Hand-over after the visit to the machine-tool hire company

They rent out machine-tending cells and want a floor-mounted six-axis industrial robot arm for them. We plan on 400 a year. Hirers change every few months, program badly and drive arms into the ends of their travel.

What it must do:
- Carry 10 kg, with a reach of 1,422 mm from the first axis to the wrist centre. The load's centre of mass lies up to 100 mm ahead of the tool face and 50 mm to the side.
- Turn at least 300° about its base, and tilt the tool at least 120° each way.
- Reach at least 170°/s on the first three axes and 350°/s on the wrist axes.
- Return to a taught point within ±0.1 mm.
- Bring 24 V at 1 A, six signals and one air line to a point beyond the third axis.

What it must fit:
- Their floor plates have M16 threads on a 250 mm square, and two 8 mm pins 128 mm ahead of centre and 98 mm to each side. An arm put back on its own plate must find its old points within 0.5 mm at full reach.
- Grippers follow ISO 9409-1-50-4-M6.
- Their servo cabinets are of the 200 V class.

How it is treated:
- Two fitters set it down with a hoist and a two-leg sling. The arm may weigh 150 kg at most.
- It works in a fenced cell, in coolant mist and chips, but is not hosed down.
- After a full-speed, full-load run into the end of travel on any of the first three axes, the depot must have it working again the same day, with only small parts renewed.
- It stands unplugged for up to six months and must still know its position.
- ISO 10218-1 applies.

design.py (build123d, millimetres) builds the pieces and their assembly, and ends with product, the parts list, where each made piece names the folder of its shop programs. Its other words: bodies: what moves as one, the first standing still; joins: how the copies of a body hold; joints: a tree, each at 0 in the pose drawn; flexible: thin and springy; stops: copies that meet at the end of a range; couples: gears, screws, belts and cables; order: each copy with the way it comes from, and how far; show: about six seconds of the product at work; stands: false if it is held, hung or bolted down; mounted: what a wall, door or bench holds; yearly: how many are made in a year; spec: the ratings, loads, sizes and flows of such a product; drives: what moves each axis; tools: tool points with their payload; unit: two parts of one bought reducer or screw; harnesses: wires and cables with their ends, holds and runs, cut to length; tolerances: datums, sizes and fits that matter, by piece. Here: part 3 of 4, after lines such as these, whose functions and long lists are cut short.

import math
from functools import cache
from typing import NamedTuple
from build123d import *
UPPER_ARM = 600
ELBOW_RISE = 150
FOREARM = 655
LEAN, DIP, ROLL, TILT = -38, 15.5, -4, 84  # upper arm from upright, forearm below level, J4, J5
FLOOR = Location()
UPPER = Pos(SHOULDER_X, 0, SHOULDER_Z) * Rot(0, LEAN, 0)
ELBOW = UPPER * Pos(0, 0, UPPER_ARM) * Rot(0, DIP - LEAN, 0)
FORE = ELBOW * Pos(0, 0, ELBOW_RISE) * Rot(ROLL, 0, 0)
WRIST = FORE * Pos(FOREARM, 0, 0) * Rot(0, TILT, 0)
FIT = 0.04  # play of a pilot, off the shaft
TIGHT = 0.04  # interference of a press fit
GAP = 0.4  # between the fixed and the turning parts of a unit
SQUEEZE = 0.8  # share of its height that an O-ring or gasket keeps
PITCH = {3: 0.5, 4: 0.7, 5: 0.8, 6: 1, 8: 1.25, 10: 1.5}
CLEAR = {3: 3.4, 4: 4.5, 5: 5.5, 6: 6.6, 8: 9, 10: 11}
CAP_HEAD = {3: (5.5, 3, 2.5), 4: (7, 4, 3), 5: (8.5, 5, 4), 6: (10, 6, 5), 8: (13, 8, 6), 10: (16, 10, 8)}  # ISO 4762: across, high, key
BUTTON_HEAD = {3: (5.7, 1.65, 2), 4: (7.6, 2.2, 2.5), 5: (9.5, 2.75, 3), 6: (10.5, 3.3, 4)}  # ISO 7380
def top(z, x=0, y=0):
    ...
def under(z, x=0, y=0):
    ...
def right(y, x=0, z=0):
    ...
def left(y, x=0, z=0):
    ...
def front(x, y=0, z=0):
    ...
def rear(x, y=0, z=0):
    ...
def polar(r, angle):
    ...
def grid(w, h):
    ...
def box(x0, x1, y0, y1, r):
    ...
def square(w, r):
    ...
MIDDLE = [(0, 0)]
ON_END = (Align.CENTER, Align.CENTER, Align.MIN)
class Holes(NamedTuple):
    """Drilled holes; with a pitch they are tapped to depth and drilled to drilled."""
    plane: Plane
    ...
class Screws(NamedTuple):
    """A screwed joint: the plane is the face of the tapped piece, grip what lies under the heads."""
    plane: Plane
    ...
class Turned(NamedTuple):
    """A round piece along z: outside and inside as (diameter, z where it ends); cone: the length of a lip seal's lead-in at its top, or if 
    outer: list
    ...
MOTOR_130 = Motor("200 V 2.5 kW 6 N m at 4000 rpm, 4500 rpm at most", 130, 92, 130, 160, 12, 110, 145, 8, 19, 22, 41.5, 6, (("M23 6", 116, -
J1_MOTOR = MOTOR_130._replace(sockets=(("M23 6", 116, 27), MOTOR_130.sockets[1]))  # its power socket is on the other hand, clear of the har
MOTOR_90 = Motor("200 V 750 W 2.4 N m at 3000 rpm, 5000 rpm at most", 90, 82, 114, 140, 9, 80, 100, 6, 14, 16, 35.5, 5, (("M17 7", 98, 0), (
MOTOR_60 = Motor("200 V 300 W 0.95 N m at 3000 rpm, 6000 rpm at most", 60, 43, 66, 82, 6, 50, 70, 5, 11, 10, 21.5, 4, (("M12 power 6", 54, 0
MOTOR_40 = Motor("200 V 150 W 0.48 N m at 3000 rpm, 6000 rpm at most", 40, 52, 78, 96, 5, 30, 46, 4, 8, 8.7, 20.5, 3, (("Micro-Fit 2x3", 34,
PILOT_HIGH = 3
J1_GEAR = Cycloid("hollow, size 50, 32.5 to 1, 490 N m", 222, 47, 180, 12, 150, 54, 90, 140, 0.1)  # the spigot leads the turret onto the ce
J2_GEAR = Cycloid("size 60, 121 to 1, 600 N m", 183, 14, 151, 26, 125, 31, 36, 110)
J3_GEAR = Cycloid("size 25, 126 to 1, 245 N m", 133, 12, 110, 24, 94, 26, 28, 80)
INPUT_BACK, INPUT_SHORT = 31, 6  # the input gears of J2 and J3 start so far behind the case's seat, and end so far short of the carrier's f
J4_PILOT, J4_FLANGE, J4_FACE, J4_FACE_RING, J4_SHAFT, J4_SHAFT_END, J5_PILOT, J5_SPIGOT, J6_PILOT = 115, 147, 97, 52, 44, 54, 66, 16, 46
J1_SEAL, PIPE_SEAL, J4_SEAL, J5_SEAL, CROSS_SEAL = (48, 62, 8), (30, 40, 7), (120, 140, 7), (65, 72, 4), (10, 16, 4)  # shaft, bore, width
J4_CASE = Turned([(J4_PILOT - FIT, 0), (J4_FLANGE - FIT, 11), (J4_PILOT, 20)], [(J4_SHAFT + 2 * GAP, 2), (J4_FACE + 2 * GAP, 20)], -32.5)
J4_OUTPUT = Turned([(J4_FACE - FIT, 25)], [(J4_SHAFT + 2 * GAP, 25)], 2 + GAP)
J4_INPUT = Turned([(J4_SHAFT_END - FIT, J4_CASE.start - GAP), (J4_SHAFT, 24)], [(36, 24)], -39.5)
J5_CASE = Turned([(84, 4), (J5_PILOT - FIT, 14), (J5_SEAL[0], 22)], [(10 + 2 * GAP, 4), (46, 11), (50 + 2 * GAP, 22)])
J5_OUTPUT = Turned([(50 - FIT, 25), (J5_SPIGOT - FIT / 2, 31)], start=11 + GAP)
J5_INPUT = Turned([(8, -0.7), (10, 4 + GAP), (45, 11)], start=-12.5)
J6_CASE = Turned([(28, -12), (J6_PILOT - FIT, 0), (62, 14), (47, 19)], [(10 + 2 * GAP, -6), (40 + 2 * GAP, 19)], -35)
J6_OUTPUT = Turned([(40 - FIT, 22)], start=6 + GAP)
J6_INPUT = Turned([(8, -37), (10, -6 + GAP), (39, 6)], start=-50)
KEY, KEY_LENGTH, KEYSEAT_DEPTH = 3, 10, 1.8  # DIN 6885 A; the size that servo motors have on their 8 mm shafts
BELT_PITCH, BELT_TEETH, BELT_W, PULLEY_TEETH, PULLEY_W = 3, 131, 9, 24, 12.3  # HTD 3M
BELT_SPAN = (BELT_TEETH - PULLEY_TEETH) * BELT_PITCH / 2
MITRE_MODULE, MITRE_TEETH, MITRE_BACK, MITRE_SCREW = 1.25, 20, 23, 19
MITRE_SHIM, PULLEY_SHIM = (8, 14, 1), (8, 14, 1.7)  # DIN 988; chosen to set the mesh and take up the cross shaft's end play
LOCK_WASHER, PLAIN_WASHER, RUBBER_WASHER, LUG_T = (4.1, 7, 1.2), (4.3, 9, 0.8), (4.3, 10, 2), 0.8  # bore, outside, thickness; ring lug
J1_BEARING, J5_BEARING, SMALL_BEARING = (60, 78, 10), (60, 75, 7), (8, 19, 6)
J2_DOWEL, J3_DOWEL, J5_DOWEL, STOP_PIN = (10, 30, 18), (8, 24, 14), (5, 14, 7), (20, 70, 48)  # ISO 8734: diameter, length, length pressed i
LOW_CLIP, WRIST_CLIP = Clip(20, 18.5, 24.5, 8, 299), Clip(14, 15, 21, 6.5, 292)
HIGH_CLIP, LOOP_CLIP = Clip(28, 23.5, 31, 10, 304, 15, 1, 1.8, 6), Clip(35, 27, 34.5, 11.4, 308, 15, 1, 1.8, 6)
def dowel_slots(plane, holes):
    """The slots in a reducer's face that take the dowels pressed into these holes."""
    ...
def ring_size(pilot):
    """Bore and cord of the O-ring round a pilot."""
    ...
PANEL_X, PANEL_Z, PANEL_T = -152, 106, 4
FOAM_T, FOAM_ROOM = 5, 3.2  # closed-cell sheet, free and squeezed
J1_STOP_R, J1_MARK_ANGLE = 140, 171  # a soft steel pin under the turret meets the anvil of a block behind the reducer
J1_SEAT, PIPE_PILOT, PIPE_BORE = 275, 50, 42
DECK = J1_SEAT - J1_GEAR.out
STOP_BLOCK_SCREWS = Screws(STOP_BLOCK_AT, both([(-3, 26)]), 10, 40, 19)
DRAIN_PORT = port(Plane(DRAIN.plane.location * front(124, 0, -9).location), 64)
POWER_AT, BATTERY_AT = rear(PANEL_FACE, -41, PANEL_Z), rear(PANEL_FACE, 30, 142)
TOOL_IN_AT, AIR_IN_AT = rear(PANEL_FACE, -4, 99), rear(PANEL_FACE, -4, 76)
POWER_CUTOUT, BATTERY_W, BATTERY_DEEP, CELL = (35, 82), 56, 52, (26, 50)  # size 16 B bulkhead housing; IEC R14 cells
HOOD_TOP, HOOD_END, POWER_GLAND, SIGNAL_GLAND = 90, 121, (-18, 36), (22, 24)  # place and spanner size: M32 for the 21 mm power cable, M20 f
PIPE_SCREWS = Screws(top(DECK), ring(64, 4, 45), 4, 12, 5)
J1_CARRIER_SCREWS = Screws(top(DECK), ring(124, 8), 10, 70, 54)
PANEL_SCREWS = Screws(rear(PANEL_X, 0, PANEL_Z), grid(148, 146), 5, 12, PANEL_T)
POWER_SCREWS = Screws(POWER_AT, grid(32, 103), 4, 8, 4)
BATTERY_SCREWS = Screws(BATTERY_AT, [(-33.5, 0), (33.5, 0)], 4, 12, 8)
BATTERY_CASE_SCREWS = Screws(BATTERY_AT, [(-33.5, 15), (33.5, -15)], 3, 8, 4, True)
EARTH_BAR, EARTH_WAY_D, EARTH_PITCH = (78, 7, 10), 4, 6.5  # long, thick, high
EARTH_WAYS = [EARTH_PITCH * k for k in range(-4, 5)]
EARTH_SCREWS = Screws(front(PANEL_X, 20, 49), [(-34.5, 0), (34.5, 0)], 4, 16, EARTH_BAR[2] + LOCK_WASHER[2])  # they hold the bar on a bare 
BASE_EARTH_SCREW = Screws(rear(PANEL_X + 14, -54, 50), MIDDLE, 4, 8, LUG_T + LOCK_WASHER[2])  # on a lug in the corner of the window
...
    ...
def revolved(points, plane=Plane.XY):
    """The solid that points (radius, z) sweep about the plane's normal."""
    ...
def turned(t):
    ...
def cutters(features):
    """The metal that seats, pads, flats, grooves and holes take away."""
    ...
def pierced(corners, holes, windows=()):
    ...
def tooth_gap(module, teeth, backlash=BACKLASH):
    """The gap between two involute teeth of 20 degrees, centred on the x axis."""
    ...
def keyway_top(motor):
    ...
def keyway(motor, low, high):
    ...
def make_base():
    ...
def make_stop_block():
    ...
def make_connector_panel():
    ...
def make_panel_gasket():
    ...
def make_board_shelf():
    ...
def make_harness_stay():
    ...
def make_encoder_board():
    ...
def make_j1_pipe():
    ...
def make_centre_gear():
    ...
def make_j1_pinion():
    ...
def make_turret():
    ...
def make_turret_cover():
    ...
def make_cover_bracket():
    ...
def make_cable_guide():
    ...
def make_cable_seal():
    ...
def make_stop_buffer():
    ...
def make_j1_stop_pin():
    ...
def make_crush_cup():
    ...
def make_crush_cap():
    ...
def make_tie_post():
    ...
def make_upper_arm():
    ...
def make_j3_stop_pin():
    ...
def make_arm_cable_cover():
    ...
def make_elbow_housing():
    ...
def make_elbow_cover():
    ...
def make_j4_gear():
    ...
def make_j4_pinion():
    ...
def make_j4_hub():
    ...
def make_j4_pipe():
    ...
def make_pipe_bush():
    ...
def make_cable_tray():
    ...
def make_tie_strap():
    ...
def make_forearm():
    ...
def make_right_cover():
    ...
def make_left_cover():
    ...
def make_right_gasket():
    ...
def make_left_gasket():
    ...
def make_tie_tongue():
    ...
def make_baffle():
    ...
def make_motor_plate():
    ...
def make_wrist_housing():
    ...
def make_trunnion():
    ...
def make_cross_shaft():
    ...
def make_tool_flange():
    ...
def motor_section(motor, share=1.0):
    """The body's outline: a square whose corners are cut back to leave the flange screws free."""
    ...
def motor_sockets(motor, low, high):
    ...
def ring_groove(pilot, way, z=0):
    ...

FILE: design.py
@cache
def make_motor_stator(motor):
    with BuildPart() as stator:
        with BuildSketch():
            Rectangle(motor.frame, motor.frame)
            Circle(motor.circle / 2 + 1.1 * motor.m, mode=Mode.INTERSECT)
            with PolarLocations(motor.circle / 2, 4, 45):
                Circle(CLEAR[motor.m] / 2, mode=Mode.SUBTRACT)
        extrude(amount=-motor.flange)
        extrude(motor_section(motor), -motor.stator)
        add(turned(Turned([(motor.pilot - FIT, PILOT_HIGH)], start=-1)))
        add(motor_sockets(motor, 0, motor.stator))
        if motor is not MOTOR_40:
            add(ring_groove(motor.pilot, -1), mode=Mode.SUBTRACT)
        add(prism(Plane.XY, disc(motor.frame / 2 + 2 * GAP), 4 - motor.stator, -motor.flange - 2), mode=Mode.SUBTRACT)
        Hole(0.625 * motor.shaft + GAP, motor.length)
    return stator.part


@cache
def make_motor_brake(motor):
    with BuildPart() as brake:
        add(prism(Plane.XY, motor_section(motor), -motor.brake, -motor.stator))
        chamfer(brake.faces().filter_by(Axis.Z).edges(), 0.8)
        add(motor_sockets(motor, motor.stator, motor.brake))
        add(prism(top(-motor.stator), disc(0.6 * motor.frame + 2), -9 - GAP, -6 + GAP), mode=Mode.SUBTRACT)
        Hole(0.625 * motor.shaft + GAP, motor.length)
    return brake.part


@cache
def make_motor_encoder(motor):
    with BuildPart() as cap:
        add(slab(top(-motor.brake), motor_section(motor, min(0.96, 68 / motor.frame)), motor.brake - motor.length, draft=2))
        chamfer(cap.faces().sort_by(Axis.Z)[0].edges(), 1.2)
        add(motor_sockets(motor, motor.brake, motor.length))
        add(prism(top(-motor.brake), disc(0.4 * motor.frame + 2), -10, 0), mode=Mode.SUBTRACT)
    return cap.part


def shaft_key(motor, low, high):
    """The key that a bought shaft comes with."""
    return prism(Plane.XY, outline(box(0, keyway_top(motor) - 0.1, -motor.key / 2, motor.key / 2, 0), 0.01), low, high)


def shaft_end_screw(motor):
    m = 6 if motor.shaft > 14 else 4
    return Screws(top(motor.tip), MIDDLE, m, 2 * m + 4, m / 2 + 0.5, True)


def draw_screw(gear, motor, length):
    """Draws a reducer's input gear against the shoulder of the motor shaft."""
    return shaft_end_screw(motor)._replace(length=length, grip=gear.out - INPUT_SHORT + INPUT_BACK + motor.shoulder - motor.tip, button=False)


@cache
def make_motor_rotor(motor):
    neck, brake = 1.25 * motor.shaft, -motor.stator - 6
    steps = [(0.4 * motor.frame, -motor.brake - 5), (neck, brake - 3), (0.6 * motor.frame, brake), (neck, 4 + GAP - motor.stator),
             (motor.frame / 2, -motor.flange - 2 - GAP), (neck, motor.shoulder), (motor.shaft - FIT / 2, motor.tip)]  # code disc, brake disc, magnets, shaft
    with BuildPart() as rotor:
        add(turned(Turned(steps, start=-motor.brake - 7)))
        add(shaft_key(motor, motor.shoulder + 1, motor.tip - 1))
        if motor is not MOTOR_40:
            add(cutters([shaft_end_screw(motor).tapped()]), mode=Mode.SUBTRACT)
    return rotor.part


def make_end_washer(motor):
    m = shaft_end_screw(motor).m
    return make_round(Turned([(motor.shaft + 4, m / 2)], [(CLEAR[m], m / 2)], edge=0.2))


# ---------------------------------------------------------------- bought: reducers, belts, gears, bearings, seals
def make_round(shape, holes=(), less=(), keyed=False):
    with BuildPart() as piece:
        add(turned(shape))
        if keyed:
            add(shaft_key(MOTOR_40, shape.start + 1, shape.start + 1 + KEY_LENGTH))
        if holes or less:
            add([*cutters(holes), *less], mode=Mode.SUBTRACT)
    return piece.part


def make_cycloid_case(gear, holes):
    nose = [(gear.spigot, gear.out - 8)] if gear.flange < gear.out - 8 else []
    outer = [(gear.spigot - gear.play, 0), (gear.d, gear.flange), *nose]
    inner = [(gear.carrier + 2 * GAP, -6 - GAP), (gear.carrier + 8, 6 + GAP), (gear.carrier + 2 * GAP, outer[-1][1])]
    return make_round(Turned(outer, inner, -gear.depth), [holes], [ring_groove(gear.spigot, 1)])


def make_cycloid_carrier(gear, screws, *dowels):
    outer = [(gear.carrier - FIT, -6), (gear.carrier + 8 - 2 * GAP, 6), (gear.carrier - FIT, gear.out)]
    holes = [screws.clear(under(gear.out), gear.out + gear.depth - screws.grip), *[slot for d in dowels for slot in dowel_slots(top(gear.out), d)]]
    return make_round(Turned(outer, [(gear.sleeve + 2 * GAP, gear.out)], -gear.depth), holes, [ring_groove(gear.face_ring, -1, gear.out)])


def make_input_gear(gear, motor):
    socket = motor.tip - motor.shoulder + 2 - INPUT_BACK
    shape = Turned([(gear.sleeve, gear.out - INPUT_SHORT)], [(motor.shaft, socket), (CLEAR[shaft_end_screw(motor).m], gear.out - INPUT_SHORT)], -INPUT_BACK)
    return make_round(shape, less=[keyway(motor, -INPUT_BACK - 1, socket)])


def make_j5_output():
    face = top(J5_OUT + CHEEK)
    return make_round(J5_OUTPUT, [UNIT_TAPS["J5 reducer output"], *dowel_slots(face, J5_DOWEL_HOLES)], [ring_groove(J5_SPIGOT, -1, face.origin.Z)])


J1_SLEEVE = Turned([(J1_GEAR.sleeve - FIT, 40)], [(50, 40)], J1_SEAT - SLEEVE_TOP)
UNIT_TAPS = {
    "J1 reducer case": J1_CASE_SCREWS.tapped(Plane((0, 0, 0), (1, 0, 0), (0, 0, -1))),
    "J1 reducer input": CENTRE_GEAR_SCREWS.tapped(under(J1_SLEEVE.start)),
    "J4 reducer output": J4_HUB_SCREWS.tapped(top(J4_OUT - J4_SEAT)),
    "J4 reducer input": J4_WHEEL_SCREWS.tapped(under(J4_INPUT.start))._replace(depth=4.8, drilled=4.85),
    "J5 reducer output": J5_OUTPUT_SCREWS.tapped(top(J5_OUT + CHEEK)),
    "J6 reducer output": FLANGE_SCREWS.tapped(top(J6_OUT - J6_SEAT)),
}
PULLEY_R = PULLEY_TEETH * BELT_PITCH / (2 * math.pi)
PULLEY_TAP = Holes(front(PULLEY_R, 0, PULLEY_W / 2), MIDDLE, 3, PULLEY_R - 3, PITCH[3], PULLEY_R - 2)
MITRE_TAP = Holes(front(9, 0, MITRE_SCREW), MIDDLE, 4, 6, PITCH[4], 7)


@cache
def make_pulley():
    """One flange: it lies inboard on the motors and outboard on the driven shafts, so a belt is guided both ways and yet slides off the motor's pulley."""
    with BuildPart() as pulley:
        with BuildSketch():
            Circle(PULLEY_R - 0.38)
            with PolarLocations(PULLEY_R - 0.7, PULLEY_TEETH):
                Circle(0.98, mode=Mode.SUBTRACT)
        extrude(amount=PULLEY_W)
        with BuildSketch():
            Circle(PULLEY_R + 1.5)
        extrude(amount=1)
        Hole(4)
        add([*cutters([PULLEY_TAP]), keyway(MOTOR_40, -1, PULLEY_W + 1)], mode=Mode.SUBTRACT)
    return pulley.part


def belt_point(s, r):
    """The point s along the belt's pitch line from the top of the first pulley, at radius r from the line between the axes."""
    lap, s = divmod(s, BELT_TEETH * BELT_PITCH / 2)
    turn = max(s - BELT_SPAN, 0) / PULLEY_R
    x, y = min(s, BELT_SPAN) + r * math.sin(turn), r * math.cos(turn)
    return (BELT_SPAN - x, -y) if lap % 2 else (x, y)


@cache
def make_belt():
    tooth = [(-0.85, 0.38), (-0.45, 1.45), (0.45, 1.45), (0.85, 0.38)]
    with BuildPart() as belt:
        with BuildSketch():
            with Locations((BELT_SPAN / 2, 0)):
                SlotCenterToCenter(BELT_SPAN, 2 * PULLEY_R + 1.7)
            Polygon(*[belt_point(k * BELT_PITCH + s, PULLEY_R - h) for k in range(BELT_TEETH) for s, h in tooth][::-1], align=None, mode=Mode.SUBTRACT)
        extrude(amount=BELT_W / 2, both=True)
    return belt.part


@cache
def make_mitre_gear():
    """The pitch cone's tip lies at the origin, and a tooth on the x axis."""
    r = MITRE_MODULE * MITRE_TEETH / 2
    tip, root, toe = MITRE_MODULE / math.sqrt(2), 1.6 * MITRE_MODULE / math.sqrt(2), 0.68
    back_cone = Plane((0, 0, 2 * r), (1, 0, -1), (1, 0, 1))
    heel = (back_cone * tooth_gap(MITRE_MODULE, MITRE_TEETH * math.sqrt(2), 0.1)).outer_wire()
    gap = Solid.make_loft([heel.transform_geometry(Matrix([[f, 0, 0, 0], [0, f, 0, 0], [0, 0, f, 0]])) for f in (0.55, 1.05)], True)
    with BuildPart() as gear:
        add(revolved([(4, toe * (r + root)), (toe * (r - root), toe * (r + root)), (toe * (r + tip), toe * (r - tip)), (r + tip, r - tip),
                      (r - root, r + root), (9, r + root), (9, MITRE_BACK), (4, MITRE_BACK)]))
        add([Rot(0, 0, 360 * (k + 0.5) / MITRE_TEETH) * gap for k in range(MITRE_TEETH)], mode=Mode.SUBTRACT)
        add([*cutters([MITRE_TAP]), keyway(MOTOR_40, 0, MITRE_BACK + 1)], mode=Mode.SUBTRACT)
    return gear.part


@cache
def make_outer_ring(size):
    bore, outside, width = size
    return make_round(Turned([(outside, width)], [(outside - 0.35 * (outside - bore), 2), (bore + 0.24 * (outside - bore) + 0.2, width - 2), (outside - 0.35 * (outside - bore), width)], edge=0.3))


@cache
def make_inner_ring(size):
    bore, outside, width = size
    land, track = (bore + share * (outside - bore) for share in (0.36, 0.24))
    return make_round(Turned([(land, 1.95), (track, width - 1.95), (land, width)], [(bore, width)], edge=0.3))


def make_lip_seal(size):
    r, outside, width = size[0] / 2, size[1] / 2 + 0.04, size[2]
    wall = min(2, 0.3 * (outside - r))
    with BuildPart() as seal:
        add(revolved([(outside, 0), (outside, width), (r + 0.5 * wall, width), (r - 0.2, 0.35 * width), (r + 0.4 * wall, 0.2 * width), (r + 1.25 * wall, 0.2 * width),
                      (r + 1.25 * wall, width - wall), (outside - wall, width - wall), (outside - wall, 0)]))
    return seal.part


@cache
def make_o_ring(pilot):
    bore, cord = ring_size(pilot)
    with BuildPart() as o_ring:
        Torus((bore + cord) / 2, cord / 2)
    return o_ring.part


# ---------------------------------------------------------------- bought: fasteners and plugs
@cache
def make_screw(m, length, button=False):
    across, high, key = (BUTTON_HEAD if button else CAP_HEAD)[m]
    crown = [(across / 2, 0.15 * high), (0.45 * across, 0.4 * high), (0.62 * key, high)] if button else [(across / 2, 0.9 * high), (0.45 * across, high)]
    with BuildPart() as screw:
        add(revolved([(0, -length), (0.38 * m, -length), (m / 2, 0.12 * m - length), (m / 2, 0), (across / 2, 0), *crown, (0, high)]))
        with BuildSketch(top(high)):
            RegularPolygon(key / 2, 6, major_radius=False)
        extrude(amount=-0.55 * high, mode=Mode.SUBTRACT)
    return screw.part


@cache
def make_set_screw(m, length):
    with BuildPart() as screw:
        add(turned(Turned([(m, 0)], start=-length, edge=0.12 * m)))
        with BuildSketch():
            RegularPolygon(m / 4, 6, major_radius=False)
        extrude(amount=-0.4 * length, mode=Mode.SUBTRACT)
    return screw.part


@cache
def make_washer(bore, outside, thick):
    with BuildPart() as washer:
        with BuildSketch():
            Circle(outside / 2)
            Circle(bore / 2, mode=Mode.SUBTRACT)
        extrude(amount=thick)
    return washer.part


@cache
def make_dowel(size):
    d, length, lead = *size[:2], size[0] / 5
    with BuildPart() as pin:
        with Locations((0, 0, lead)):
            Cylinder(d / 2, length - lead, align=ON_END)
        fillet(pin.edges().sort_by(Axis.Z)[-1], 0.08 * d)
        Cone(d / 2 - lead * math.tan(math.radians(15)), d / 2, lead, align=ON_END)
    return pin.part


@cache
def make_key():
    with BuildPart() as key:
        with BuildSketch():
            SlotOverall(KEY_LENGTH, KEY)
        extrude(amount=KEY)
    return key.part


@cache
def make_eye_bolt():
    with BuildPart() as bolt:  # DIN 580 M10
        add(revolved([(0, -17), (4.1, -17), (5, -16.1), (5, 0), (12.5, 0), (12.5, 3.6), (2.8, 8), (0, 8)]))
        with Locations(right(0, 0, 22.5)):
            Torus(17.5, 5)
    return bolt.part


@cache
def make_core_plug(d):
    r, floor = d / 2 + 0.08, -CUP_DEPTH
    with BuildPart() as plug:
        add(revolved([(0, floor), (r - 1, floor), (r, floor + 1), (r, -0.5), (r - 1.2, -0.5), (r - 1.2, floor + 1.2), (0, floor + 1.2)]))
    return plug.part


@cache
def make_hole_plug():
    return make_round(Turned([(PEEP_HOLES.d + 0.4, 0), (10, 1)], start=-SIDE_COVER_WALL, edge=0.4))


@cache
def make_standoff():
    with BuildPart() as post:
        with BuildSketch():
            RegularPolygon(2.75, 6, major_radius=False)
        extrude(amount=-STANDOFF)
        add(prism(top(-STANDOFF), disc(3), -4, 0))
        Hole(1.5, 6)
    return post.part


# ---------------------------------------------------------------- bought: sockets and battery
def make_power_socket():
    w, h = POWER_CUTOUT
    with BuildPart() as socket:
        with BuildSketch():
            RectangleRounded(43, 113, 4)
            with Locations(*POWER_SCREWS.spots):
                Circle(CLEAR[4] / 2, mode=Mode.SUBTRACT)
        extrude(amount=POWER_SCREWS.grip)
        extrude(outline(box(-21.5, 21.5, -46.5, 46.5, 5)), 28)
        add(prism(Plane.XY, outline(box(-w / 2, w / 2, -h / 2, h / 2, 3)), -10, 40))  # contact insert
    return socket.part


def make_power_plug():
    w, h = POWER_CUTOUT
    with BuildPart() as hood:
        add(slab(top(28), outline(box(-21.5, 21.5, -46.5, 46.5, 8)), HOOD_TOP - 28, edge=5))
        add(prism(Plane.XY, outline(box(-w / 2, w / 2, -h / 2, h / 2, 3), TIGHT / 2), 27, 41), mode=Mode.SUBTRACT)
        for y, flats in (POWER_GLAND, SIGNAL_GLAND):
            add(slab(top(HOOD_TOP - 4, 0, y), disc(flats - 1), HOOD_END - HOOD_TOP + 4, edge=4))
            for low, high in ((0, 6), (11, 24)):  # the gland's body and its cap nut
                with BuildSketch(top(HOOD_TOP + low, 0, y)):
                    RegularPolygon(flats / 2, 6, major_radius=False, rotation=30)
                extrude(amount=high - low)
    return hood.part


@cache
def make_bulkhead(d, nose, hollow=True):
    """A round socket or hose union that goes through a panel."""
    with BuildPart() as socket:
        add(turned(Turned([(d, nose)], [(d / 3, nose - 8), (d - 3, nose)] if hollow else [(d / 3, nose)], -14)))
        with BuildSketch():
            RegularPolygon(d / 2 + 2.5, 6, major_radius=False)
            Circle(d / 2 - 1, mode=Mode.SUBTRACT)
        extrude(amount=4)
    return socket.part


@cache
def make_bulkhead_nut(d):
    with BuildPart() as nut:
        with BuildSketch():
            RegularPolygon(d / 2 + 2.5, 6, major_radius=False)
            Circle(d / 2, mode=Mode.SUBTRACT)
        extrude(amount=-3)
    return nut.part


def make_earth_bar():
    high = EARTH_BAR[2]
    with BuildPart() as bar:
        Box(*EARTH_BAR, align=ON_END)
        with Locations(*[(x, 0, high) for x in EARTH_WAYS]):  # heads of the clamping screws
            Cylinder(2.75, 3, align=ON_END)
        with Locations(*[(x, 0, high + 3) for x in EARTH_WAYS]):
            Box(1, 6, 2.4, mode=Mode.SUBTRACT)
        with Locations(*[right(0, x, high / 2) for x in EARTH_WAYS]):
            Hole(EARTH_WAY_D / 2)
        with Locations(*EARTH_SCREWS.spots):
            Hole(CLEAR[4] / 2)
    return bar.part


@cache
def make_clip_band(clip):
    loop, bend, upper = clip.rise - clip.t / 2, 1.5 + clip.t / 2, 1.5 * clip.t + 0.2  # to the middle of the band
    fall = math.degrees(math.asin((clip.rise - upper - bend) / (loop + bend)))
    knee = polar(loop + bend, fall)[0]
    with BuildPart() as band:
        with BuildLine(Plane.XZ) as path:
            Line((clip.end, clip.t / 2), (0, clip.t / 2))
            CenterArc((0, clip.rise), loop, -90, -270 - fall)
            CenterArc((knee, upper + bend), bend, 180 - fall, 90 + fall)
            Line((knee, upper), (clip.end, upper))
        with BuildSketch(front(clip.end, 0, clip.t / 2)):
            Rectangle(clip.band, clip.t)
        sweep(path=path.line)
        with Locations((clip.screw, 0)):
            Cylinder(clip.m / 2 + 0.2, 10, mode=Mode.SUBTRACT)
        fillet(band.edges().filter_by(Axis.Z).group_by(Axis.X)[-1], 0.4 * clip.band)
    return band.part


@cache
def make_clip_liner(clip):
    with BuildPart() as liner:
        with BuildSketch(Plane.YZ) as channel:  # it grips the band's edges
            with Locations((0, (clip.t + clip.liner - 0.8) / 2)):
                Rectangle(clip.band + 2.4, clip.t + clip.liner + 0.8)
            with Locations((0, clip.t / 2)):
                Rectangle(clip.band + 0.1, clip.t + 0.1, mode=Mode.SUBTRACT)
            with Locations((0, -0.5)):
                Rectangle(clip.band - 4, 1.2, mode=Mode.SUBTRACT)
        extrude(amount=clip.run)
        revolve(channel.sketch, axis=Axis((0, 0, clip.rise), (0, 1, 0)), revolution_arc=clip.arc)
        split(bisect_by=Plane.XY)  # the screw presses the lips flat on the face below
    return liner.part


CELL_SPOTS = grid(CELL[0] + 1, CELL[0] + 1)


def battery_flange():
    return pierced(box(-38.5, 38.5, -31, 31, 6), [(x, y, CLEAR[4]) for x, y in BATTERY_SCREWS.spots])


def make_battery_case():
    with BuildPart() as case:
        extrude(battery_flange(), 4)
        extrude(outline(square(BATTERY_W, 10)), 2 - BATTERY_DEEP)
        with Locations(*[(x, y, 4) for x, y in CELL_SPOTS]):
            Hole(CELL[0] / 2 + 0.3, CELL[1])
        add(cutters([BATTERY_CASE_SCREWS.clear(top(0))]), mode=Mode.SUBTRACT)
    return case.part


def make_battery_lid():
    with BuildPart() as lid:
        add(prism(Plane.XY, battery_flange(), 4, BATTERY_SCREWS.grip))
        chamfer(lid.faces().sort_by(Axis.Z)[-1].outer_wire().edges(), 1)
        add([prism(top(BATTERY_CASE_SCREWS.grip, x, y), disc(7), 0, 2.2) for x, y in BATTERY_CASE_SCREWS.spots], mode=Mode.SUBTRACT)  # room for the heads of the case's screws
    return lid.part


@cache
def make_cell():
    return make_round(Turned([(CELL[0], CELL[1] - 1.5), (7, CELL[1])]))


# ---------------------------------------------------------------- places
def at(link, plane, turn=0, rise=0):
    return link * plane.location * Pos(0, 0, rise) * Rot(0, 0, turn)


PULLEY_TURN = BELT_SLOPE + 180 / PULLEY_TEETH
BELT_RISE = MOTOR_40.shoulder + PULLEY_W / 2
MOTORS = {  # size, place of its body, place of its rotor
    "J1": (J1_MOTOR, at(FLOOR, J1_MOTOR_AT), at(FLOOR, under(PLATE_TOP, *J1_MOTOR_XY), 180 - J1_MOTOR_ANGLE + 180 / J1_PINION_TEETH)),
    "J2": (MOTOR_130, at(FLOOR, J2_MOTOR_AT), at(FLOOR, J2_MOTOR_AT, 180)),
    "J3": (MOTOR_90, at(ELBOW, J3_MOTOR_AT), at(ELBOW, J3_MOTOR_AT, -90)),
    "J4": (MOTOR_60, at(ELBOW, J4_MOTOR_AT), at(ELBOW, J4_MOTOR_AT, 180 + J4_MOTOR_ANGLE + 180 / J4_PINION_TEETH)),
    "J5": (MOTOR_40, at(FORE, J5_MOTOR_AT), at(FORE, J5_PLATE_AT, BELT_SLOPE)),
    "J6": (MOTOR_40, at(FORE, J6_MOTOR_AT), at(FORE, J6_PLATE_AT, BELT_SLOPE)),
}
STATOR, ROTOR = ({axis: motor[k] for axis, motor in MOTORS.items()} for k in (1, 2))
J5_SHAFT = at(FORE, left(-CHEEK, FOREARM), -PULLEY_TURN)
CROSS = at(FORE, left(0, FOREARM), PULLEY_TURN)
J6_SHAFT = at(WRIST, front(0), 180 / MITRE_TEETH + TILT - PULLEY_TURN)
FLANGE_OUTBOARD = under(PULLEY_W).location
PULLEY_SEATS = [ROTOR["J5"] * Pos(0, 0, MOTOR_40.shoulder), at(FORE, right(-PLATE_Y, FOREARM), PULLEY_TURN, MOTOR_40.shoulder),
                ROTOR["J6"] * Pos(0, 0, MOTOR_40.shoulder), CROSS * Pos(0, 0, PLATE_Y + MOTOR_40.shoulder)]
PULLEYS = [seat * FLANGE_OUTBOARD if k % 2 else seat for k, seat in enumerate(PULLEY_SEATS)]
KEY_TOP = MOTOR_40.shaft / 2 - KEYSEAT_DEPTH + KEY  # the set screws bear on the keys
CROSS_BEARINGS = [at(WRIST, left(y)) for y in (CROSS_SHAFT.outer[1][1] - SMALL_BEARING[2], CROSS_SHAFT.outer[2][1])]
STOP_PINS = [at(UPPER, hole.plane) * Pos(hole.spots[0]) for hole in BUFFER_HOLES]
GREASE_PLUGS = [(body, at(link, p.plane, rise=-0.5)) for body, link, ports in (
    ("base", FLOOR, [DRAIN_PORT]), ("turret", FLOOR, TURRET_PORTS), ("upper arm", UPPER, ARM_PORTS), ("elbow", ELBOW, ELBOW_PORTS), ("wrist", WRIST, WRIST_PORTS)) for p in ports]
LOCK_WASHERS = [at(link, s.plane, rise=s.grip - LOCK_WASHER[2]) * Pos(x, y) for link, s in ((FLOOR, BASE_EARTH_SCREW), (UPPER, ARM_EARTH_SCREW), (FLOOR, EARTH_SCREWS)) for x, y in s.spots]
WRIST_SOCKETS = {name: [at(ELBOW, rear(SOCKET_PLATE_X, y, z), 90) for y in SOCKET_COLUMNS] for name, (z, _) in SOCKET_ROWS.items()}
TOOL_SOCKETS = [(at(FLOOR, TOOL_IN_AT), PANEL_T), (at(ELBOW, TOOL_OUT_AT), TRAY_T)]
AIR_UNIONS = [(at(FLOOR, AIR_IN_AT), PANEL_T), (at(ELBOW, AIR_OUT_AT), TRAY_T)]
SCREWS = {  # the body that they move with, the frame that they are drawn in, the joint
    "Pipe screw": ("base", FLOOR, PIPE_SCREWS),
    "Stop block screw": ("base", FLOOR, STOP_BLOCK_SCREWS),
    "J1 carrier screw": ("base", FLOOR, J1_CARRIER_SCREWS),
    "Panel screw": ("base", FLOOR, PANEL_SCREWS),
    "Socket screw": ("base", FLOOR, POWER_SCREWS),
    "Battery screw": ("base", FLOOR, BATTERY_SCREWS),
    "Battery case screw": ("base", FLOOR, BATTERY_CASE_SCREWS),
    "Earth screw": ("base", FLOOR, EARTH_SCREWS),
    "Stay screw": ("base", FLOOR, STAY_SCREWS),
    "Low clip screw": ("base", FLOOR, LOW_CLIP_SCREW),
    "Base earth screw": ("base", FLOOR, BASE_EARTH_SCREW),
    "Shelf screw": ("base", FLOOR, SHELF_SCREWS),
    "Board screw": ("base", FLOOR, BOARD_SCREWS),
    "Centre gear screw": ("J1 input", FLOOR, CENTRE_GEAR_SCREWS),
    "J1 pinion screw": ("J1 rotor", ROTOR["J1"], shaft_end_screw(MOTOR_130)),
    "J1 case screw": ("turret", FLOOR, J1_CASE_SCREWS),

    "Rear cup screw": ("turret", FLOOR, REAR_CUP_SCREW),
    "Front cup screw": ("turret", FLOOR, FRONT_CUP_SCREW),
    "J1 motor screw": ("turret", FLOOR, J1_MOTOR_SCREWS),
    "J2 case screw": ("turret", FLOOR, J2_CASE_SCREWS),
    "J2 pinion screw": ("J2 rotor", ROTOR["J2"], draw_screw(J2_GEAR, MOTOR_130, 45)),
    "J2 motor screw": ("turret", FLOOR, J2_MOTOR_SCREWS),
    "Bracket screw": ("turret", FLOOR, BRACKET_SCREWS),
    "Turret cover screw": ("turret", FLOOR, COVER_SCREWS),
    "Tie post screw": ("turret", FLOOR, TIE_POST_SCREWS),
    "High clip screw": ("turret", FLOOR, HIGH_CLIP_SCREW),
    "Loop clip screw": ("turret", FLOOR, LOOP_CLIP_SCREW),
    "Guide screw": ("turret", FLOOR, GUIDE_SCREWS),
    "J2 carrier screw": ("upper arm", UPPER, J2_CARRIER_SCREWS),
    "J3 carrier screw": ("upper arm", UPPER, J3_CARRIER_SCREWS),
    "Arm earth screw": ("upper arm", UPPER, ARM_EARTH_SCREW),
    "Arm cover screw": ("upper arm", UPPER, LID_SCREWS),
    "J3 case screw": ("elbow", ELBOW, J3_CASE_SCREWS),
    "J3 pinion screw": ("J3 rotor", ROTOR["J3"], draw_screw(J3_GEAR, MOTOR_90, 40)),
    "J3 motor screw": ("elbow", ELBOW, J3_MOTOR_SCREWS),
    "J4 case screw": ("elbow", ELBOW, J4_CASE_SCREWS),
    "J4 gear screw": ("J4 input", ELBOW, J4_WHEEL_SCREWS),
    "J4 pinion screw": ("J4 rotor", ROTOR["J4"], shaft_end_screw(MOTOR_60)),
    "J4 motor screw": ("elbow", ELBOW, J4_MOTOR_SCREWS),
    "Elbow cover screw": ("elbow", ELBOW, NOSE_SCREWS),
    "Tray screw": ("elbow", ELBOW, TRAY_SCREWS),
    "Strap screw": ("elbow", ELBOW, STRAP_SCREWS),
    "Wrist clip screw": ("elbow", ELBOW, WRIST_CLIP_SCREW),
    "J4 hub screw": ("forearm", FORE, J4_HUB_SCREWS),
    "Tongue screw": ("forearm", FORE, TONGUE_SCREWS),
    "Forearm screw": ("forearm", FORE, ROOT_SCREWS),
    "J5 case screw": ("forearm", FORE, J5_CASE_SCREWS),
    "J5 plate screw": ("forearm", FORE, J5_PLATE_SCREWS),
    "J6 plate screw": ("forearm", FORE, J6_PLATE_SCREWS),
    "J5 motor screw": ("forearm", at(FORE, J5_PLATE_AT), WRIST_MOTOR_SCREWS),
    "J6 motor screw": ("forearm", at(FORE, J6_PLATE_AT), WRIST_MOTOR_SCREWS),
    "Right cover screw": ("forearm", FORE, RIGHT_COVER_SCREWS),
    "Left cover screw": ("forearm", FORE, LEFT_COVER_SCREWS),
    "J5 output screw": ("wrist", WRIST, J5_OUTPUT_SCREWS),
    "Trunnion screw": ("wrist", WRIST, TRUNNION_SCREWS),
    "J6 case screw": ("wrist", WRIST, J6_CASE_SCREWS),
    "Flange screw": ("flange", WRIST, FLANGE_SCREWS),
}


def screws(name):
    _, link, s = SCREWS[name]
    return [at(link, s.plane, rise=s.grip) * Pos(x, y) * make_screw(s.m, s.length, s.button) for x, y in s.spots]


def squeezed(place, pilot, way):
    return place * Pos(0, 0, way * SQUEEZE * ring_size(pilot)[1] / 2) * make_o_ring(pilot)


if __name__ == "__main__":
    assembly = Compound(children=[
        FLOOR * make_base(),  # Base-1
        FLOOR * make_stop_block(),  # Stop block-1
        FLOOR * make_connector_panel(),  # Connector panel-1
        at(FLOOR, rear(PANEL_X + FOAM_ROOM / 2, 0, PANEL_Z)) * make_panel_gasket(),  # Panel gasket-1
        STOP_PINS[0] * Pos(0, 0, -STOP_PIN[2]) * make_dowel(STOP_PIN),  # Stop pin-1
        STOP_PINS[1] * make_j3_stop_pin(),  # J3 stop pin-1
        *[place * make_stop_buffer() for place in STOP_PINS],  # Stop buffer
        at(FLOOR, top(CHIN_Z, J1_STOP_R)) * make_j1_stop_pin(),  # J1 stop pin-1
        at(FLOOR, top(CHIN_Z, J1_STOP_R)) * at(FLOOR, J1_PIN_NOTCH.plane, rise=J1_PIN_SCREW[1] - J1_PIN_NOTCH.depth) * make_set_screw(*J1_PIN_SCREW),  # Stop pin set screw-1
        *[at(FLOOR, seat) * make_crush_cup() for seat in CRUSH_SEATS],  # Crush cup
        *[at(FLOOR, seat, rise=CRUSH_LENGTH) * make_crush_cap() for seat in CRUSH_SEATS],  # Crush cap
        FLOOR * make_board_shelf(),  # Board shelf-1
        at(FLOOR, BOARD_AT) * make_encoder_board(),  # Encoder board-1
        *[at(FLOOR, BOARD_AT) * Pos(x, y) * make_standoff() for x, y in BOARD_SCREWS.spots],  # Standoff
        *[place * make_washer(*LOCK_WASHER) for place in LOCK_WASHERS],  # Lock washer
        at(FLOOR, EARTH_SCREWS.plane) * make_earth_bar(),  # Earth bar-1
        FLOOR * make_harness_stay(),  # Harness stay-1
        at(FLOOR, LOW_CLIP_AT) * make_clip_band(LOW_CLIP),  # Low clip band-1
        at(FLOOR, LOW_CLIP_AT) * make_clip_liner(LOW_CLIP),  # Low clip liner-1
        at(FLOOR, HIGH_CLIP_AT) * make_clip_band(HIGH_CLIP),  # High clip band-1
        at(FLOOR, HIGH_CLIP_AT) * make_clip_liner(HIGH_CLIP),  # High clip liner-1
        at(FLOOR, LOOP_CLIP_AT) * make_clip_band(LOOP_CLIP),  # Loop clip band-1
        at(FLOOR, LOOP_CLIP_AT) * make_clip_liner(LOOP_CLIP),  # Loop clip liner-1
        at(FLOOR, POWER_AT) * make_power_socket(),  # Power socket-1
        at(FLOOR, POWER_AT) * make_power_plug(),  # Power plug-1
        *[place * make_bulkhead(12, 14) for place, _ in TOOL_SOCKETS],  # Tool socket
        *[place * make_bulkhead(12, 16) for place, _ in AIR_UNIONS],  # Air union
        *[place * Pos(0, 0, -t) * make_bulkhead_nut(12) for place, t in TOOL_SOCKETS + AIR_UNIONS],  # Panel nut
        at(FLOOR, BATTERY_AT) * make_battery_case(),  # Battery case-1
        *[at(FLOOR, BATTERY_AT, rise=4 - CELL[1]) * Pos(x, y) * make_cell() for x, y in CELL_SPOTS],  # Cell
        at(FLOOR, BATTERY_AT) * make_battery_lid(),  # Battery lid-1
        at(FLOOR, top(DECK)) * make_j1_pipe(),  # J1 pipe-1
        squeezed(at(FLOOR, top(DECK)), PIPE_PILOT, -1),  # J1 pipe O-ring-1
        squeezed(at(FLOOR, top(DECK)), J1_GEAR.face_ring, 1),  # J1 output O-ring-1
        at(FLOOR, under(J1_SEAT)) * make_cycloid_case(J1_GEAR, UNIT_TAPS["J1 reducer case"]),  # J1 reducer case-1
        at(FLOOR, under(J1_SEAT)) * make_cycloid_carrier(J1_GEAR, J1_CARRIER_SCREWS),  # J1 reducer output-1
        at(FLOOR, under(J1_SEAT)) * make_round(J1_SLEEVE, [UNIT_TAPS["J1 reducer input"]]),  # J1 reducer input-1
        squeezed(at(FLOOR, under(J1_SEAT)), J1_GEAR.spigot, 1),  # J1 case O-ring-1
        at(FLOOR, top(SLEEVE_TOP)) * make_centre_gear(),  # Centre gear-1
        at(FLOOR, top(GEAR_ROOM_TOP)) * make_inner_ring(J1_BEARING),  # J1 bearing inner ring-1
        at(FLOOR, top(GEAR_ROOM_TOP)) * make_outer_ring(J1_BEARING),  # J1 bearing outer ring-1
        FLOOR * make_turret(),  # Turret-1
        at(FLOOR, top(PLATE_TOP - J1_SEAL[2])) * make_lip_seal(J1_SEAL),  # J1 seal-1
        *[at(FLOOR, eye) * make_eye_bolt() for eye in EYES_AT],  # Eye bolt
        at(FLOOR, top(PLATE_TOP)) * make_cable_guide(),  # Cable guide-1
        at(FLOOR, top(PLATE_TOP + GUIDE_T - FOAM_T)) * make_cable_seal(),  # Cable seal-1
        FLOOR * make_tie_post(),  # Tie post-1
        FLOOR * make_cover_bracket(),  # Cover bracket-1
        FLOOR * make_turret_cover(),  # Turret cover-1
        *[at(FLOOR, ROOF, rise=COVER_T) * Pos(x, y) * make_washer(*RUBBER_WASHER) for x, y in COVER_SCREWS.spots],  # Rubber washer
        STATOR["J1"] * make_motor_stator(MOTOR_130),  # J1 motor stator-1
        STATOR["J1"] * make_motor_brake(J1_MOTOR),  # J1 motor brake-1
        STATOR["J1"] * make_motor_encoder(MOTOR_130),  # J1 motor encoder-1
        ROTOR["J1"] * make_motor_rotor(MOTOR_130),  # J1 motor rotor-1
        squeezed(STATOR["J1"], MOTOR_130.pilot, -1),  # J1 motor O-ring-1
        STATOR["J2"] * make_motor_stator(MOTOR_130),  # J2 motor stator-1
        STATOR["J2"] * make_motor_brake(MOTOR_130),  # J2 motor brake-1
        STATOR["J2"] * make_motor_encoder(MOTOR_130),  # J2 motor encoder-1
        ROTOR["J2"] * make_motor_rotor(MOTOR_130),  # J2 motor rotor-1
        squeezed(STATOR["J2"], MOTOR_130.pilot, -1),  # J2 motor O-ring-1
        STATOR["J3"] * make_motor_stator(MOTOR_90),  # J3 motor stator-1
        STATOR["J3"] * make_motor_brake(MOTOR_90),  # J3 motor brake-1
        STATOR["J3"] * make_motor_encoder(MOTOR_90),  # J3 motor encoder-1
        ROTOR["J3"] * make_motor_rotor(MOTOR_90),  # J3 motor rotor-1
        squeezed(STATOR["J3"], MOTOR_90.pilot, -1),  # J3 motor O-ring-1
        STATOR["J4"] * make_motor_stator(MOTOR_60),  # J4 motor stator-1
        STATOR["J4"] * make_motor_brake(MOTOR_60),  # J4 motor brake-1
        STATOR["J4"] * make_motor_encoder(MOTOR_60),  # J4 motor encoder-1
        ROTOR["J4"] * make_motor_rotor(MOTOR_60),  # J4 motor rotor-1
        squeezed(STATOR["J4"], MOTOR_60.pilot, -1),  # J4 motor O-ring-1
        STATOR["J5"] * make_motor_stator(MOTOR_40),  # J5 motor stator-1
        STATOR["J5"] * make_motor_brake(MOTOR_40),  # J5 motor brake-1
        STATOR["J5"] * make_motor_encoder(MOTOR_40),  # J5 motor encoder-1
        ROTOR["J5"] * make_motor_rotor(MOTOR_40),  # J5 motor rotor-1
        STATOR["J6"] * make_motor_stator(MOTOR_40),  # J6 motor stator-1
        STATOR["J6"] * make_motor_brake(MOTOR_40),  # J6 motor brake-1
        STATOR["J6"] * make_motor_encoder(MOTOR_40),  # J6 motor encoder-1
        ROTOR["J6"] * make_motor_rotor(MOTOR_40),  # J6 motor rotor-1
        ROTOR["J1"] * Pos(0, 0, MOTOR_130.shoulder) * make_j1_pinion(),  # J1 pinion-1
        ROTOR["J1"] * Pos(0, 0, MOTOR_130.tip + 0.5) * make_end_washer(MOTOR_130),  # J1 end washer-1
        at(FLOOR, J2_CASE_SCREWS.plane) * make_cycloid_case(J2_GEAR, J2_CASE_SCREWS.clear(top(0))),  # J2 reducer case-1
        at(UPPER, right(J2_FACE)) * make_cycloid_carrier(J2_GEAR, J2_CARRIER_SCREWS, J2_DOWEL_HOLES),  # J2 reducer output-1
        at(FLOOR, J2_CASE_SCREWS.plane) * make_input_gear(J2_GEAR, MOTOR_130),  # J2 reducer input-1
        squeezed(at(FLOOR, J2_CASE_SCREWS.plane), J2_GEAR.spigot, 1),  # J2 case O-ring-1
        squeezed(at(UPPER, J2_CARRIER_SCREWS.plane), J2_GEAR.face_ring, 1),  # J2 output O-ring-1
        UPPER * make_upper_arm(),  # Upper arm-1
        UPPER * make_arm_cable_cover(),  # Arm cable cover-1
        *[at(UPPER, J2_DOWEL_HOLES.plane) * Pos(x, y, -J2_DOWEL[2]) * make_dowel(J2_DOWEL) for x, y in J2_DOWEL_HOLES.spots],  # J2 dowel
        *[at(UPPER, J3_DOWEL_HOLES.plane) * Pos(x, y, -J3_DOWEL[2]) * make_dowel(J3_DOWEL) for x, y in J3_DOWEL_HOLES.spots],  # J3 dowel
        *[at(UPPER, plane) * make_core_plug(CORE_PLUG_D) for plane in CORE_HOLES],  # Core plug
        *[at(UPPER, plane) * make_core_plug(HUB_PLUG_D) for plane in HUB_CORE_HOLES],  # Hub core plug
        at(UPPER, HUB_PORT.plane, rise=-0.5) * make_set_screw(HUB_PORT.d, 10),  # Hub grease plug-1
        *[place * make_set_screw(8, 6) for _, place in GREASE_PLUGS],  # Grease plug
        at(ELBOW, right(J3_FACE)) * make_cycloid_case(J3_GEAR, J3_CASE_SCREWS.clear(top(0))),  # J3 reducer case-1
        at(UPPER, right(J3_FACE, 0, UPPER_ARM)) * make_cycloid_carrier(J3_GEAR, J3_CARRIER_SCREWS, J3_DOWEL_HOLES),  # J3 reducer output-1
        at(ELBOW, right(J3_FACE)) * make_input_gear(J3_GEAR, MOTOR_90),  # J3 reducer input-1
        squeezed(at(ELBOW, right(J3_FACE)), J3_GEAR.spigot, 1),  # J3 case O-ring-1
        squeezed(at(UPPER, J3_CARRIER_SCREWS.plane), J3_GEAR.face_ring, 1),  # J3 output O-ring-1
        ELBOW * make_elbow_housing(),  # Elbow housing-1
        ELBOW * make_cable_tray(),  # Cable tray-1
        ELBOW * make_tie_strap(),  # Tie strap-1
        at(ELBOW, WRIST_CLIP_AT) * make_clip_band(WRIST_CLIP),  # Wrist clip band-1
        at(ELBOW, WRIST_CLIP_AT) * make_clip_liner(WRIST_CLIP),  # Wrist clip liner-1
        *[place * make_bulkhead(16, 14, False) for place in WRIST_SOCKETS["power"]],  # Wrist power socket
        *[place * make_bulkhead(12, 14, False) for place in WRIST_SOCKETS["encoder"]],  # Wrist encoder socket
        *[place * Pos(0, 0, -BRACKET_T) * make_bulkhead_nut(16) for place in WRIST_SOCKETS["power"]],  # Wrist power nut
        *[place * Pos(0, 0, -BRACKET_T) * make_bulkhead_nut(12) for place in WRIST_SOCKETS["encoder"]],  # Wrist encoder nut
        at(ELBOW, rear(J4_SEAT - J4_ROOM, 0, ELBOW_RISE)) * make_lip_seal(PIPE_SEAL),  # J4 pipe seal-1
        at(ELBOW, J4_AT) * make_round(J4_CASE, [J4_CASE_SCREWS.clear(top(0))], [ring_groove(J4_PILOT, 1)]),  # J4 reducer case-1
        at(FORE, front(J4_SEAT)) * make_round(J4_OUTPUT, [UNIT_TAPS["J4 reducer output"]], [ring_groove(J4_FACE_RING, -1, J4_OUT - J4_SEAT)]),  # J4 reducer output-1
        at(ELBOW, J4_AT) * make_round(J4_INPUT, [UNIT_TAPS["J4 reducer input"]]),  # J4 reducer input-1
        squeezed(at(ELBOW, J4_AT), J4_PILOT, 1),  # J4 case O-ring-1
        squeezed(at(FORE, front(J4_OUT)), J4_FACE_RING, -1),  # J4 output O-ring-1
        at(ELBOW, J4_AT, rise=J4_INPUT.start) * make_j4_gear(),  # J4 gear-1
        ROTOR["J4"] * Pos(0, 0, MOTOR_60.shoulder) * make_j4_pinion(),  # J4 pinion-1
        ROTOR["J4"] * Pos(0, 0, MOTOR_60.tip + 0.5) * make_end_washer(MOTOR_60),  # J4 end washer-1
        at(ELBOW, J4_AT) * make_elbow_cover(),  # Elbow cover-1
        at(ELBOW, J4_AT, rise=NOSE_T - J4_SEAL[2]) * make_lip_seal(J4_SEAL),  # J4 seal-1
        at(FORE, front(J4_OUT)) * make_j4_hub(),  # J4 hub-1
        at(FORE, front(J4_OUT)) * make_j4_pipe(),  # J4 pipe-1
        FORE * make_tie_tongue(),  # Tie tongue-1
        *[at(FORE, mouth) * make_pipe_bush() for mouth in (rear(J4_OUT + J4_PIPE.start), front(J4_OUT + HUB_FACE))],  # Pipe bush
        at(FORE, front(BAFFLE_X)) * make_baffle(),  # Baffle-1
        FORE * make_forearm(),  # Forearm-1
        at(FORE, right(-CHEEK), rise=GASKET_GAP / 2) * make_right_gasket(),  # Right gasket-1
        at(FORE, left(CHEEK), rise=GASKET_GAP / 2) * make_left_gasket(),  # Left gasket-1
        at(FORE, right(-CHEEK), rise=GASKET_GAP) * make_right_cover(),  # Right cover-1
        at(FORE, left(CHEEK), rise=GASKET_GAP) * make_left_cover(),  # Left cover-1
        *[at(FORE, right(-CHEEK), rise=GASKET_GAP + SIDE_COVER_H) * Pos(x, y) * make_hole_plug() for x, y in PEEP_HOLES.spots],  # Hole plug
        *[at(FORE, plane) * make_motor_plate() for plane in (J5_PLATE_AT, J6_PLATE_AT)],  # Motor plate
        *[place * make_pulley() for place in PULLEYS],  # Pulley
        *[at(place, front(KEY_TOP + 4, 0, PULLEY_W / 2)) * make_set_screw(3, 4) for place in PULLEYS],  # Pulley set screw
        *[at(FORE, plane, BELT_SLOPE, BELT_RISE) * make_belt() for plane in (J5_PLATE_AT, J6_PLATE_AT)],  # Belt
        at(FORE, left(-CHEEK, FOREARM)) * make_round(J5_CASE, [J5_CASE_SCREWS.clear(under(J5_CASE_SCREWS.grip))], [ring_groove(J5_PILOT, -1, J5_CASE_SCREWS.grip)]),  # J5 reducer case-1
        squeezed(at(FORE, J5_CASE_SCREWS.plane), J5_PILOT, 1),  # J5 case O-ring-1
        *[place * make_lip_seal(J5_SEAL) for place in (at(WRIST, right(J5_SEAL[2] - WRIST_HALF)), at(FORE, left(J5_SEAL_Y - J5_SEAL[2], FOREARM)))],  # J5 seal
        at(WRIST, left(-CHEEK)) * make_j5_output(),  # J5 reducer output-1
        squeezed(at(WRIST, J5_OUTPUT_SCREWS.plane), J5_SPIGOT, -1),  # J5 output O-ring-1
        *[at(WRIST, J5_DOWEL_HOLES.plane) * Pos(x, y, -J5_DOWEL[2]) * make_dowel(J5_DOWEL) for x, y in J5_DOWEL_HOLES.spots],  # J5 dowel
        *[at(WRIST, J5_OUTPUT_SCREWS.plane) * Pos(x, y, J5_UNDER_WASHER) * make_washer(*PLAIN_WASHER) for x, y in J5_OUTPUT_SCREWS.spots],  # J5 output washer
        J5_SHAFT * make_round(J5_INPUT, keyed=True),  # J5 reducer input-1
        WRIST * make_wrist_housing(),  # Wrist housing-1
        at(WRIST, TRUNNION_AT) * make_trunnion(),  # Trunnion-1
        squeezed(at(WRIST, TRUNNION_AT), CROSS_BORE, -1),  # Trunnion O-ring-1
        at(WRIST, TRUNNION_AT, rise=J5_BEARING_RISE) * make_inner_ring(J5_BEARING),  # J5 bearing inner ring-1
        at(WRIST, TRUNNION_AT, rise=J5_BEARING_RISE) * make_outer_ring(J5_BEARING),  # J5 bearing outer ring-1
        at(WRIST, TRUNNION_AT, rise=CROSS_SEAL_RISE - CROSS_SEAL[2]) * make_lip_seal(CROSS_SEAL),  # Cross shaft seal-1
        CROSS * make_cross_shaft(),  # Cross shaft-1
        *[at(CROSS, seat.plane, rise=-KEYSEAT_DEPTH) * make_key() for seat in CROSS_KEYSEATS],  # Key
        *[place * make_inner_ring(SMALL_BEARING) for place in CROSS_BEARINGS],  # Shaft bearing inner ring
        *[place * make_outer_ring(SMALL_BEARING) for place in CROSS_BEARINGS],  # Shaft bearing outer ring
        CROSS * Pos(0, 0, MITRE_BACK) * make_washer(*MITRE_SHIM),  # Mitre shim-1
        PULLEY_SEATS[3] * Pos(0, 0, -PULLEY_SHIM[2]) * make_washer(*PULLEY_SHIM),  # Pulley shim-1
        *[place * make_mitre_gear() for place in (CROSS, J6_SHAFT)],  # Mitre gear
        *[at(place, front(KEY_TOP + 4, 0, MITRE_SCREW)) * make_set_screw(4, 4) for place in (CROSS, J6_SHAFT)],  # Mitre set screw
        at(WRIST, front(J6_SEAT)) * make_round(J6_CASE, [J6_CASE_SCREWS.clear(top(0))], [ring_groove(J6_PILOT, 1)]),  # J6 reducer case-1
        squeezed(at(WRIST, front(J6_SEAT)), J6_PILOT, 1),  # J6 case O-ring-1
        at(WRIST, front(J6_SEAT)) * make_round(J6_OUTPUT, [UNIT_TAPS["J6 reducer output"]]),  # J6 reducer output-1
        J6_SHAFT * Pos(0, 0, J6_SEAT) * make_round(J6_INPUT, keyed=True),  # J6 reducer input-1
        at(WRIST, front(J6_OUT)) * make_tool_flange(),  # Tool flange-1
        *screws("Pipe screw"),  # Pipe screw
        *screws("Stop block screw"),  # Stop block screw
        *screws("J1 carrier screw"),  # J1 carrier screw
        *screws("Panel screw"),  # Panel screw
        *screws("Socket screw"),  # Socket screw
        *screws("Battery screw"),  # Battery screw
        *screws("Battery case screw"),  # Battery case screw
        *screws("Earth screw"),  # Earth screw
        *screws("Base earth screw"),  # Base earth screw
        *screws("Shelf screw"),  # Shelf screw
        *screws("Board screw"),  # Board screw
        *screws("Centre gear screw"),  # Centre gear screw
        *screws("J1 pinion screw"),  # J1 pinion screw
        *screws("J1 case screw"),  # J1 case screw
        *screws("Rear cup screw"),  # Rear cup screw
        *screws("Front cup screw"),  # Front cup screw
        *screws("J1 motor screw"),  # J1 motor screw
        *screws("J2 case screw"),  # J2 case screw
        *screws("J2 pinion screw"),  # J2 pinion screw
        *screws("J2 motor screw"),  # J2 motor screw
        *screws("Bracket screw"),  # Bracket screw
        *screws("Turret cover screw"),  # Turret cover screw
        *screws("Tie post screw"),  # Tie post screw
        *screws("Guide screw"),  # Guide screw
        *screws("J2 carrier screw"),  # J2 carrier screw
        *screws("J3 carrier screw"),  # J3 carrier screw
        *screws("Arm earth screw"),  # Arm earth screw
        *screws("Arm cover screw"),  # Arm cover screw
        *screws("J3 case screw"),  # J3 case screw
        *screws("J3 pinion screw"),  # J3 pinion screw
        *screws("J3 motor screw"),  # J3 motor screw
        *screws("J4 case screw"),  # J4 case screw
        *screws("J4 gear screw"),  # J4 gear screw
        *screws("J4 pinion screw"),  # J4 pinion screw
        *screws("J4 motor screw"),  # J4 motor screw
        *screws("Elbow cover screw"),  # Elbow cover screw

        *screws("Tray screw"),  # Tray screw
        *screws("Strap screw"),  # Strap screw
        *screws("Stay screw"),  # Stay screw
        *screws("Low clip screw"),  # Low clip screw
        *screws("High clip screw"),  # High clip screw
        *screws("Loop clip screw"),  # Loop clip screw
        *screws("Wrist clip screw"),  # Wrist clip screw
        *screws("J4 hub screw"),  # J4 hub screw
        *screws("Tongue screw"),  # Tongue screw
        *screws("Forearm screw"),  # Forearm screw
        *screws("J5 case screw"),  # J5 case screw
        *screws("J5 plate screw"),  # J5 plate screw
        *screws("J6 plate screw"),  # J6 plate screw
        *screws("J5 motor screw"),  # J5 motor screw
        *screws("J6 motor screw"),  # J6 motor screw
        *screws("Right cover screw"),  # Right cover screw
        *screws("Left cover screw"),  # Left cover screw
        *screws("J5 output screw"),  # J5 output screw
        *screws("Trunnion screw"),  # Trunnion screw
        *screws("J6 case screw"),  # J6 case screw
        *screws("Flange screw"),  # Flange screw
    ])


# ---------------------------------------------------------------- product
YELLOW, GREY = "#f2cc0c paint", "#44474b paint"
MOTOR_PARTS, REDUCER_PARTS = ("stator", "brake", "encoder", "rotor"), ("case", "output", "input")
LOOSE_INPUTS = ("J2", "J3")  # these reducers' input gears come loose, and go on the motor shaft
REDUCERS = {  # name, and grams of case, output and input
    "J1": (f"cycloidal reducer, {J1_GEAR.rating}, with main bearings", (8100, 4600, 1700)),
    "J2": (f"cycloidal reducer, {J2_GEAR.rating}, with main bearings and input gear", (3100, 4700, 360)),
    "J3": (f"cycloidal reducer, {J3_GEAR.rating}, with main bearings and input gear", (1150, 2280, 195)),
    "J4": ("strain wave reducer, sealed hollow-shaft unit 32 with piloted output, 50 to 1, 76 N m, 580 N m in tilt", (3060, 900, 400)),
    "J5": ("strain wave reducer, sealed flat unit 20, 80 to 1, 24 N m, with keyed input and crossed roller output", (340, 170, 50)),
    "J6": ("strain wave reducer, sealed unit 17, 50 to 1, 11 N m, with keyed input and crossed roller output", (380, 125, 75)),
}
CLIPS = {"Low": (LOW_CLIP, 10), "High": (HIGH_CLIP, 20), "Loop": (LOOP_CLIP, 24), "Wrist": (WRIST_CLIP, 8)}  # size, grams
COUNTS = {**{name: len(s.spots) for name, (_, _, s) in SCREWS.items()}, "Standoff": 4, "Cell": 4, "Core plug": len(CORE_HOLES), "Hole plug": 3, "Motor plate": 2, "Belt": 2, "Rubber washer": 2,
          "Shaft bearing inner ring": 2, "Shaft bearing outer ring": 2, "Hub core plug": 2, "Eye bolt": 2, "J2 dowel": 2, "J3 dowel": 2, "Pipe bush": 2, "Key": 2,
          "Stop buffer": 2, "Crush cup": 2, "Crush cap": 2, "J5 dowel": 2, "J5 output washer": len(J5_OUTPUT_SCREWS.spots),
          **{f"Wrist {name} {part}": len(SOCKET_COLUMNS) for name in SOCKET_ROWS for part in ("socket", "nut")}}


def copies(*names):
    """All copies of the pieces named; a name that ends in its number stands for itself."""
    return [c for n in names for c in ([n] if n.rpartition("-")[2].isdigit() else [f"{n}-{k + 1}" for k in range(COUNTS.get(n, 1))])]


def made(name, material, finish, **more):
    return {name: {"folder": name.lower().replace(" ", "_"), "material": material, "finish": finish, **more}}


def unit(name, material, finish, grams, **more):
    return {"bought": name, "material": material, "finish": finish, "grams": round(grams, 1), **more}


def spot(place, x=0, y=0, z=0):
    return [round(v, 3) for v in (place * Pos(x, y, z)).position]


def way(place, x=0, y=0, z=0):
    return [round(v, 6) for v in ((place * Pos(x, y, z)).position - place.position).normalized()]


def threads(features):
    return [{"male": False, "d": f.d, "pitch": f.pitch, "from": spot(f.plane.location, x, y), "to": spot(f.plane.location, x, y, -f.depth)}
            for f in features if isinstance(f, Holes) and f.pitch for x, y in f.spots]


def thread(male, d, pitch, start, end):
    return {"male": male, "d": d, "pitch": pitch, "from": [0, 0, start], "to": [0, 0, end]}


def drive_pieces(axis):
    motor, (reducer, grams) = MOTORS[axis][0], REDUCERS[axis]
    name = f"AC servo motor {motor.frame} mm, {motor.rating}, with shaft seal, 24 V spring brake and absolute encoder"
    taps = {part: {"threads": threads([UNIT_TAPS[key]])} if (key := f"{axis} reducer {part}") in UNIT_TAPS else {} for part in REDUCER_PARTS}
    return {
        f"{axis} motor stator": unit(name, "steel", "black paint", 0.58 * motor.grams),
        f"{axis} motor brake": unit(name, "steel", "black paint", 0.2 * motor.grams),
        f"{axis} motor encoder": unit(name, "PBT-GF30", "#b5182c plastic", 0.03 * motor.grams),
        f"{axis} motor rotor": unit(name, "steel", "bright steel", 0.19 * motor.grams, threads=threads([] if motor is MOTOR_40 else [shaft_end_screw(motor).tapped()])),
        f"{axis} reducer case": unit(reducer, "alloy steel", "blackened steel", grams[0], **taps["case"]),
        f"{axis} reducer output": unit(reducer, "bearing steel", "blackened steel", grams[1], **taps["output"]),
        f"{axis} reducer input": unit(reducer, "alloy steel", "bright steel", grams[2], **taps["input"]),
    }


def motor_body(axis):
    return [f"{axis} motor {part}" for part in MOTOR_PARTS[:3]]


def put(names, direction=None, travel=60):
    return {"put": copies(*names.split(", ")), **({"from": direction, "travel": travel} if direction else {})}


def fasten(*names, beyond=20):
    return [put(n, way(at(SCREWS[n][1], SCREWS[n][2].plane), z=1), SCREWS[n][2].length + beyond) for n in names]


def group(name, steps, direction, travel):
    return [{"group": name, "steps": steps}, {"put": ["@" + name], "from": direction, "travel": travel}]


def reducer(axis, direction=None, travel=60):
    return put(", ".join(f"{axis} reducer {part}" for part in REDUCER_PARTS if part != "input" or axis not in LOOSE_INPUTS), direction, travel)


def bearing(name, number, direction):
    return put(f"{name} inner ring-{number}, {name} outer ring-{number}", direction, 40)


def greased(*bodies):
    return [put(f"Grease plug-{k}", way(place, z=1), 12) for k, (body, place) in enumerate(GREASE_PLUGS, 1) if body in bodies]


def clip_on(name):
    """A P-clip is sprung round the bundle, set on its face and screwed down."""
    screw, = fasten(f"{name} clip screw")
    return [put(f"{name} clip band, {name} clip liner", screw["from"], 10), screw]


def pulley(number):
    return [put(f"Pulley-{number}", way(PULLEY_SEATS[number - 1], z=1), 25), put(f"Pulley set screw-{number}", way(PULLEYS[number - 1], x=1), 12)]


def motor_steps(axis):
    """A motor is dressed on the bench, then set on its seat."""
    shaft, steps = way(STATOR[axis], z=1), [put(", ".join(f"{axis} motor {part}" for part in MOTOR_PARTS))]
    on_plate = axis in ("J5", "J6")
    if on_plate:
        steps += [put(f"Motor plate-{1 + (axis == 'J6')}", shaft), *fasten(f"{axis} motor screw"), *pulley(1 + 2 * (axis == "J6"))]
    else:
        steps.append(put(f"{axis} motor O-ring", shaft))
    if axis in ("J1", "J4"):
        steps += [put(f"{axis} pinion", shaft), put(f"{axis} end washer", shaft), *fasten(f"{axis} pinion screw")]
    if axis in LOOSE_INPUTS:
        steps += [put(f"{axis} reducer input", shaft), *fasten(f"{axis} pinion screw")]
    return [*group(f"{axis} motor", steps, way(STATOR[axis], z=1 if on_plate else -1), 130), *fasten(f"{axis} plate screw" if on_plate else f"{axis} motor screw")]


def hinge(name, on, moves, place, axis, *ends):
    return {"name": name, "type": "hinge", "on": on, "moves": moves, "at": spot(place), "axis": way(place, *axis), **({"range": list(ends)} if ends else {})}


X, Y, Z = (1, 0, 0), (0, 1, 0), (0, 0, 1)
UP, DOWN, BEHIND, RIGHT, LEFT = [0, 0, 1], [0, 0, -1], [-1, 0, 0], [0, -1, 0], [0, 1, 0]
AHEAD, BACK, FORK_RIGHT, FORK_LEFT, TOOL_WAY = way(FORE, x=1), way(FORE, x=-1), way(FORE, y=-1), way(FORE, y=1), way(WRIST, x=1)
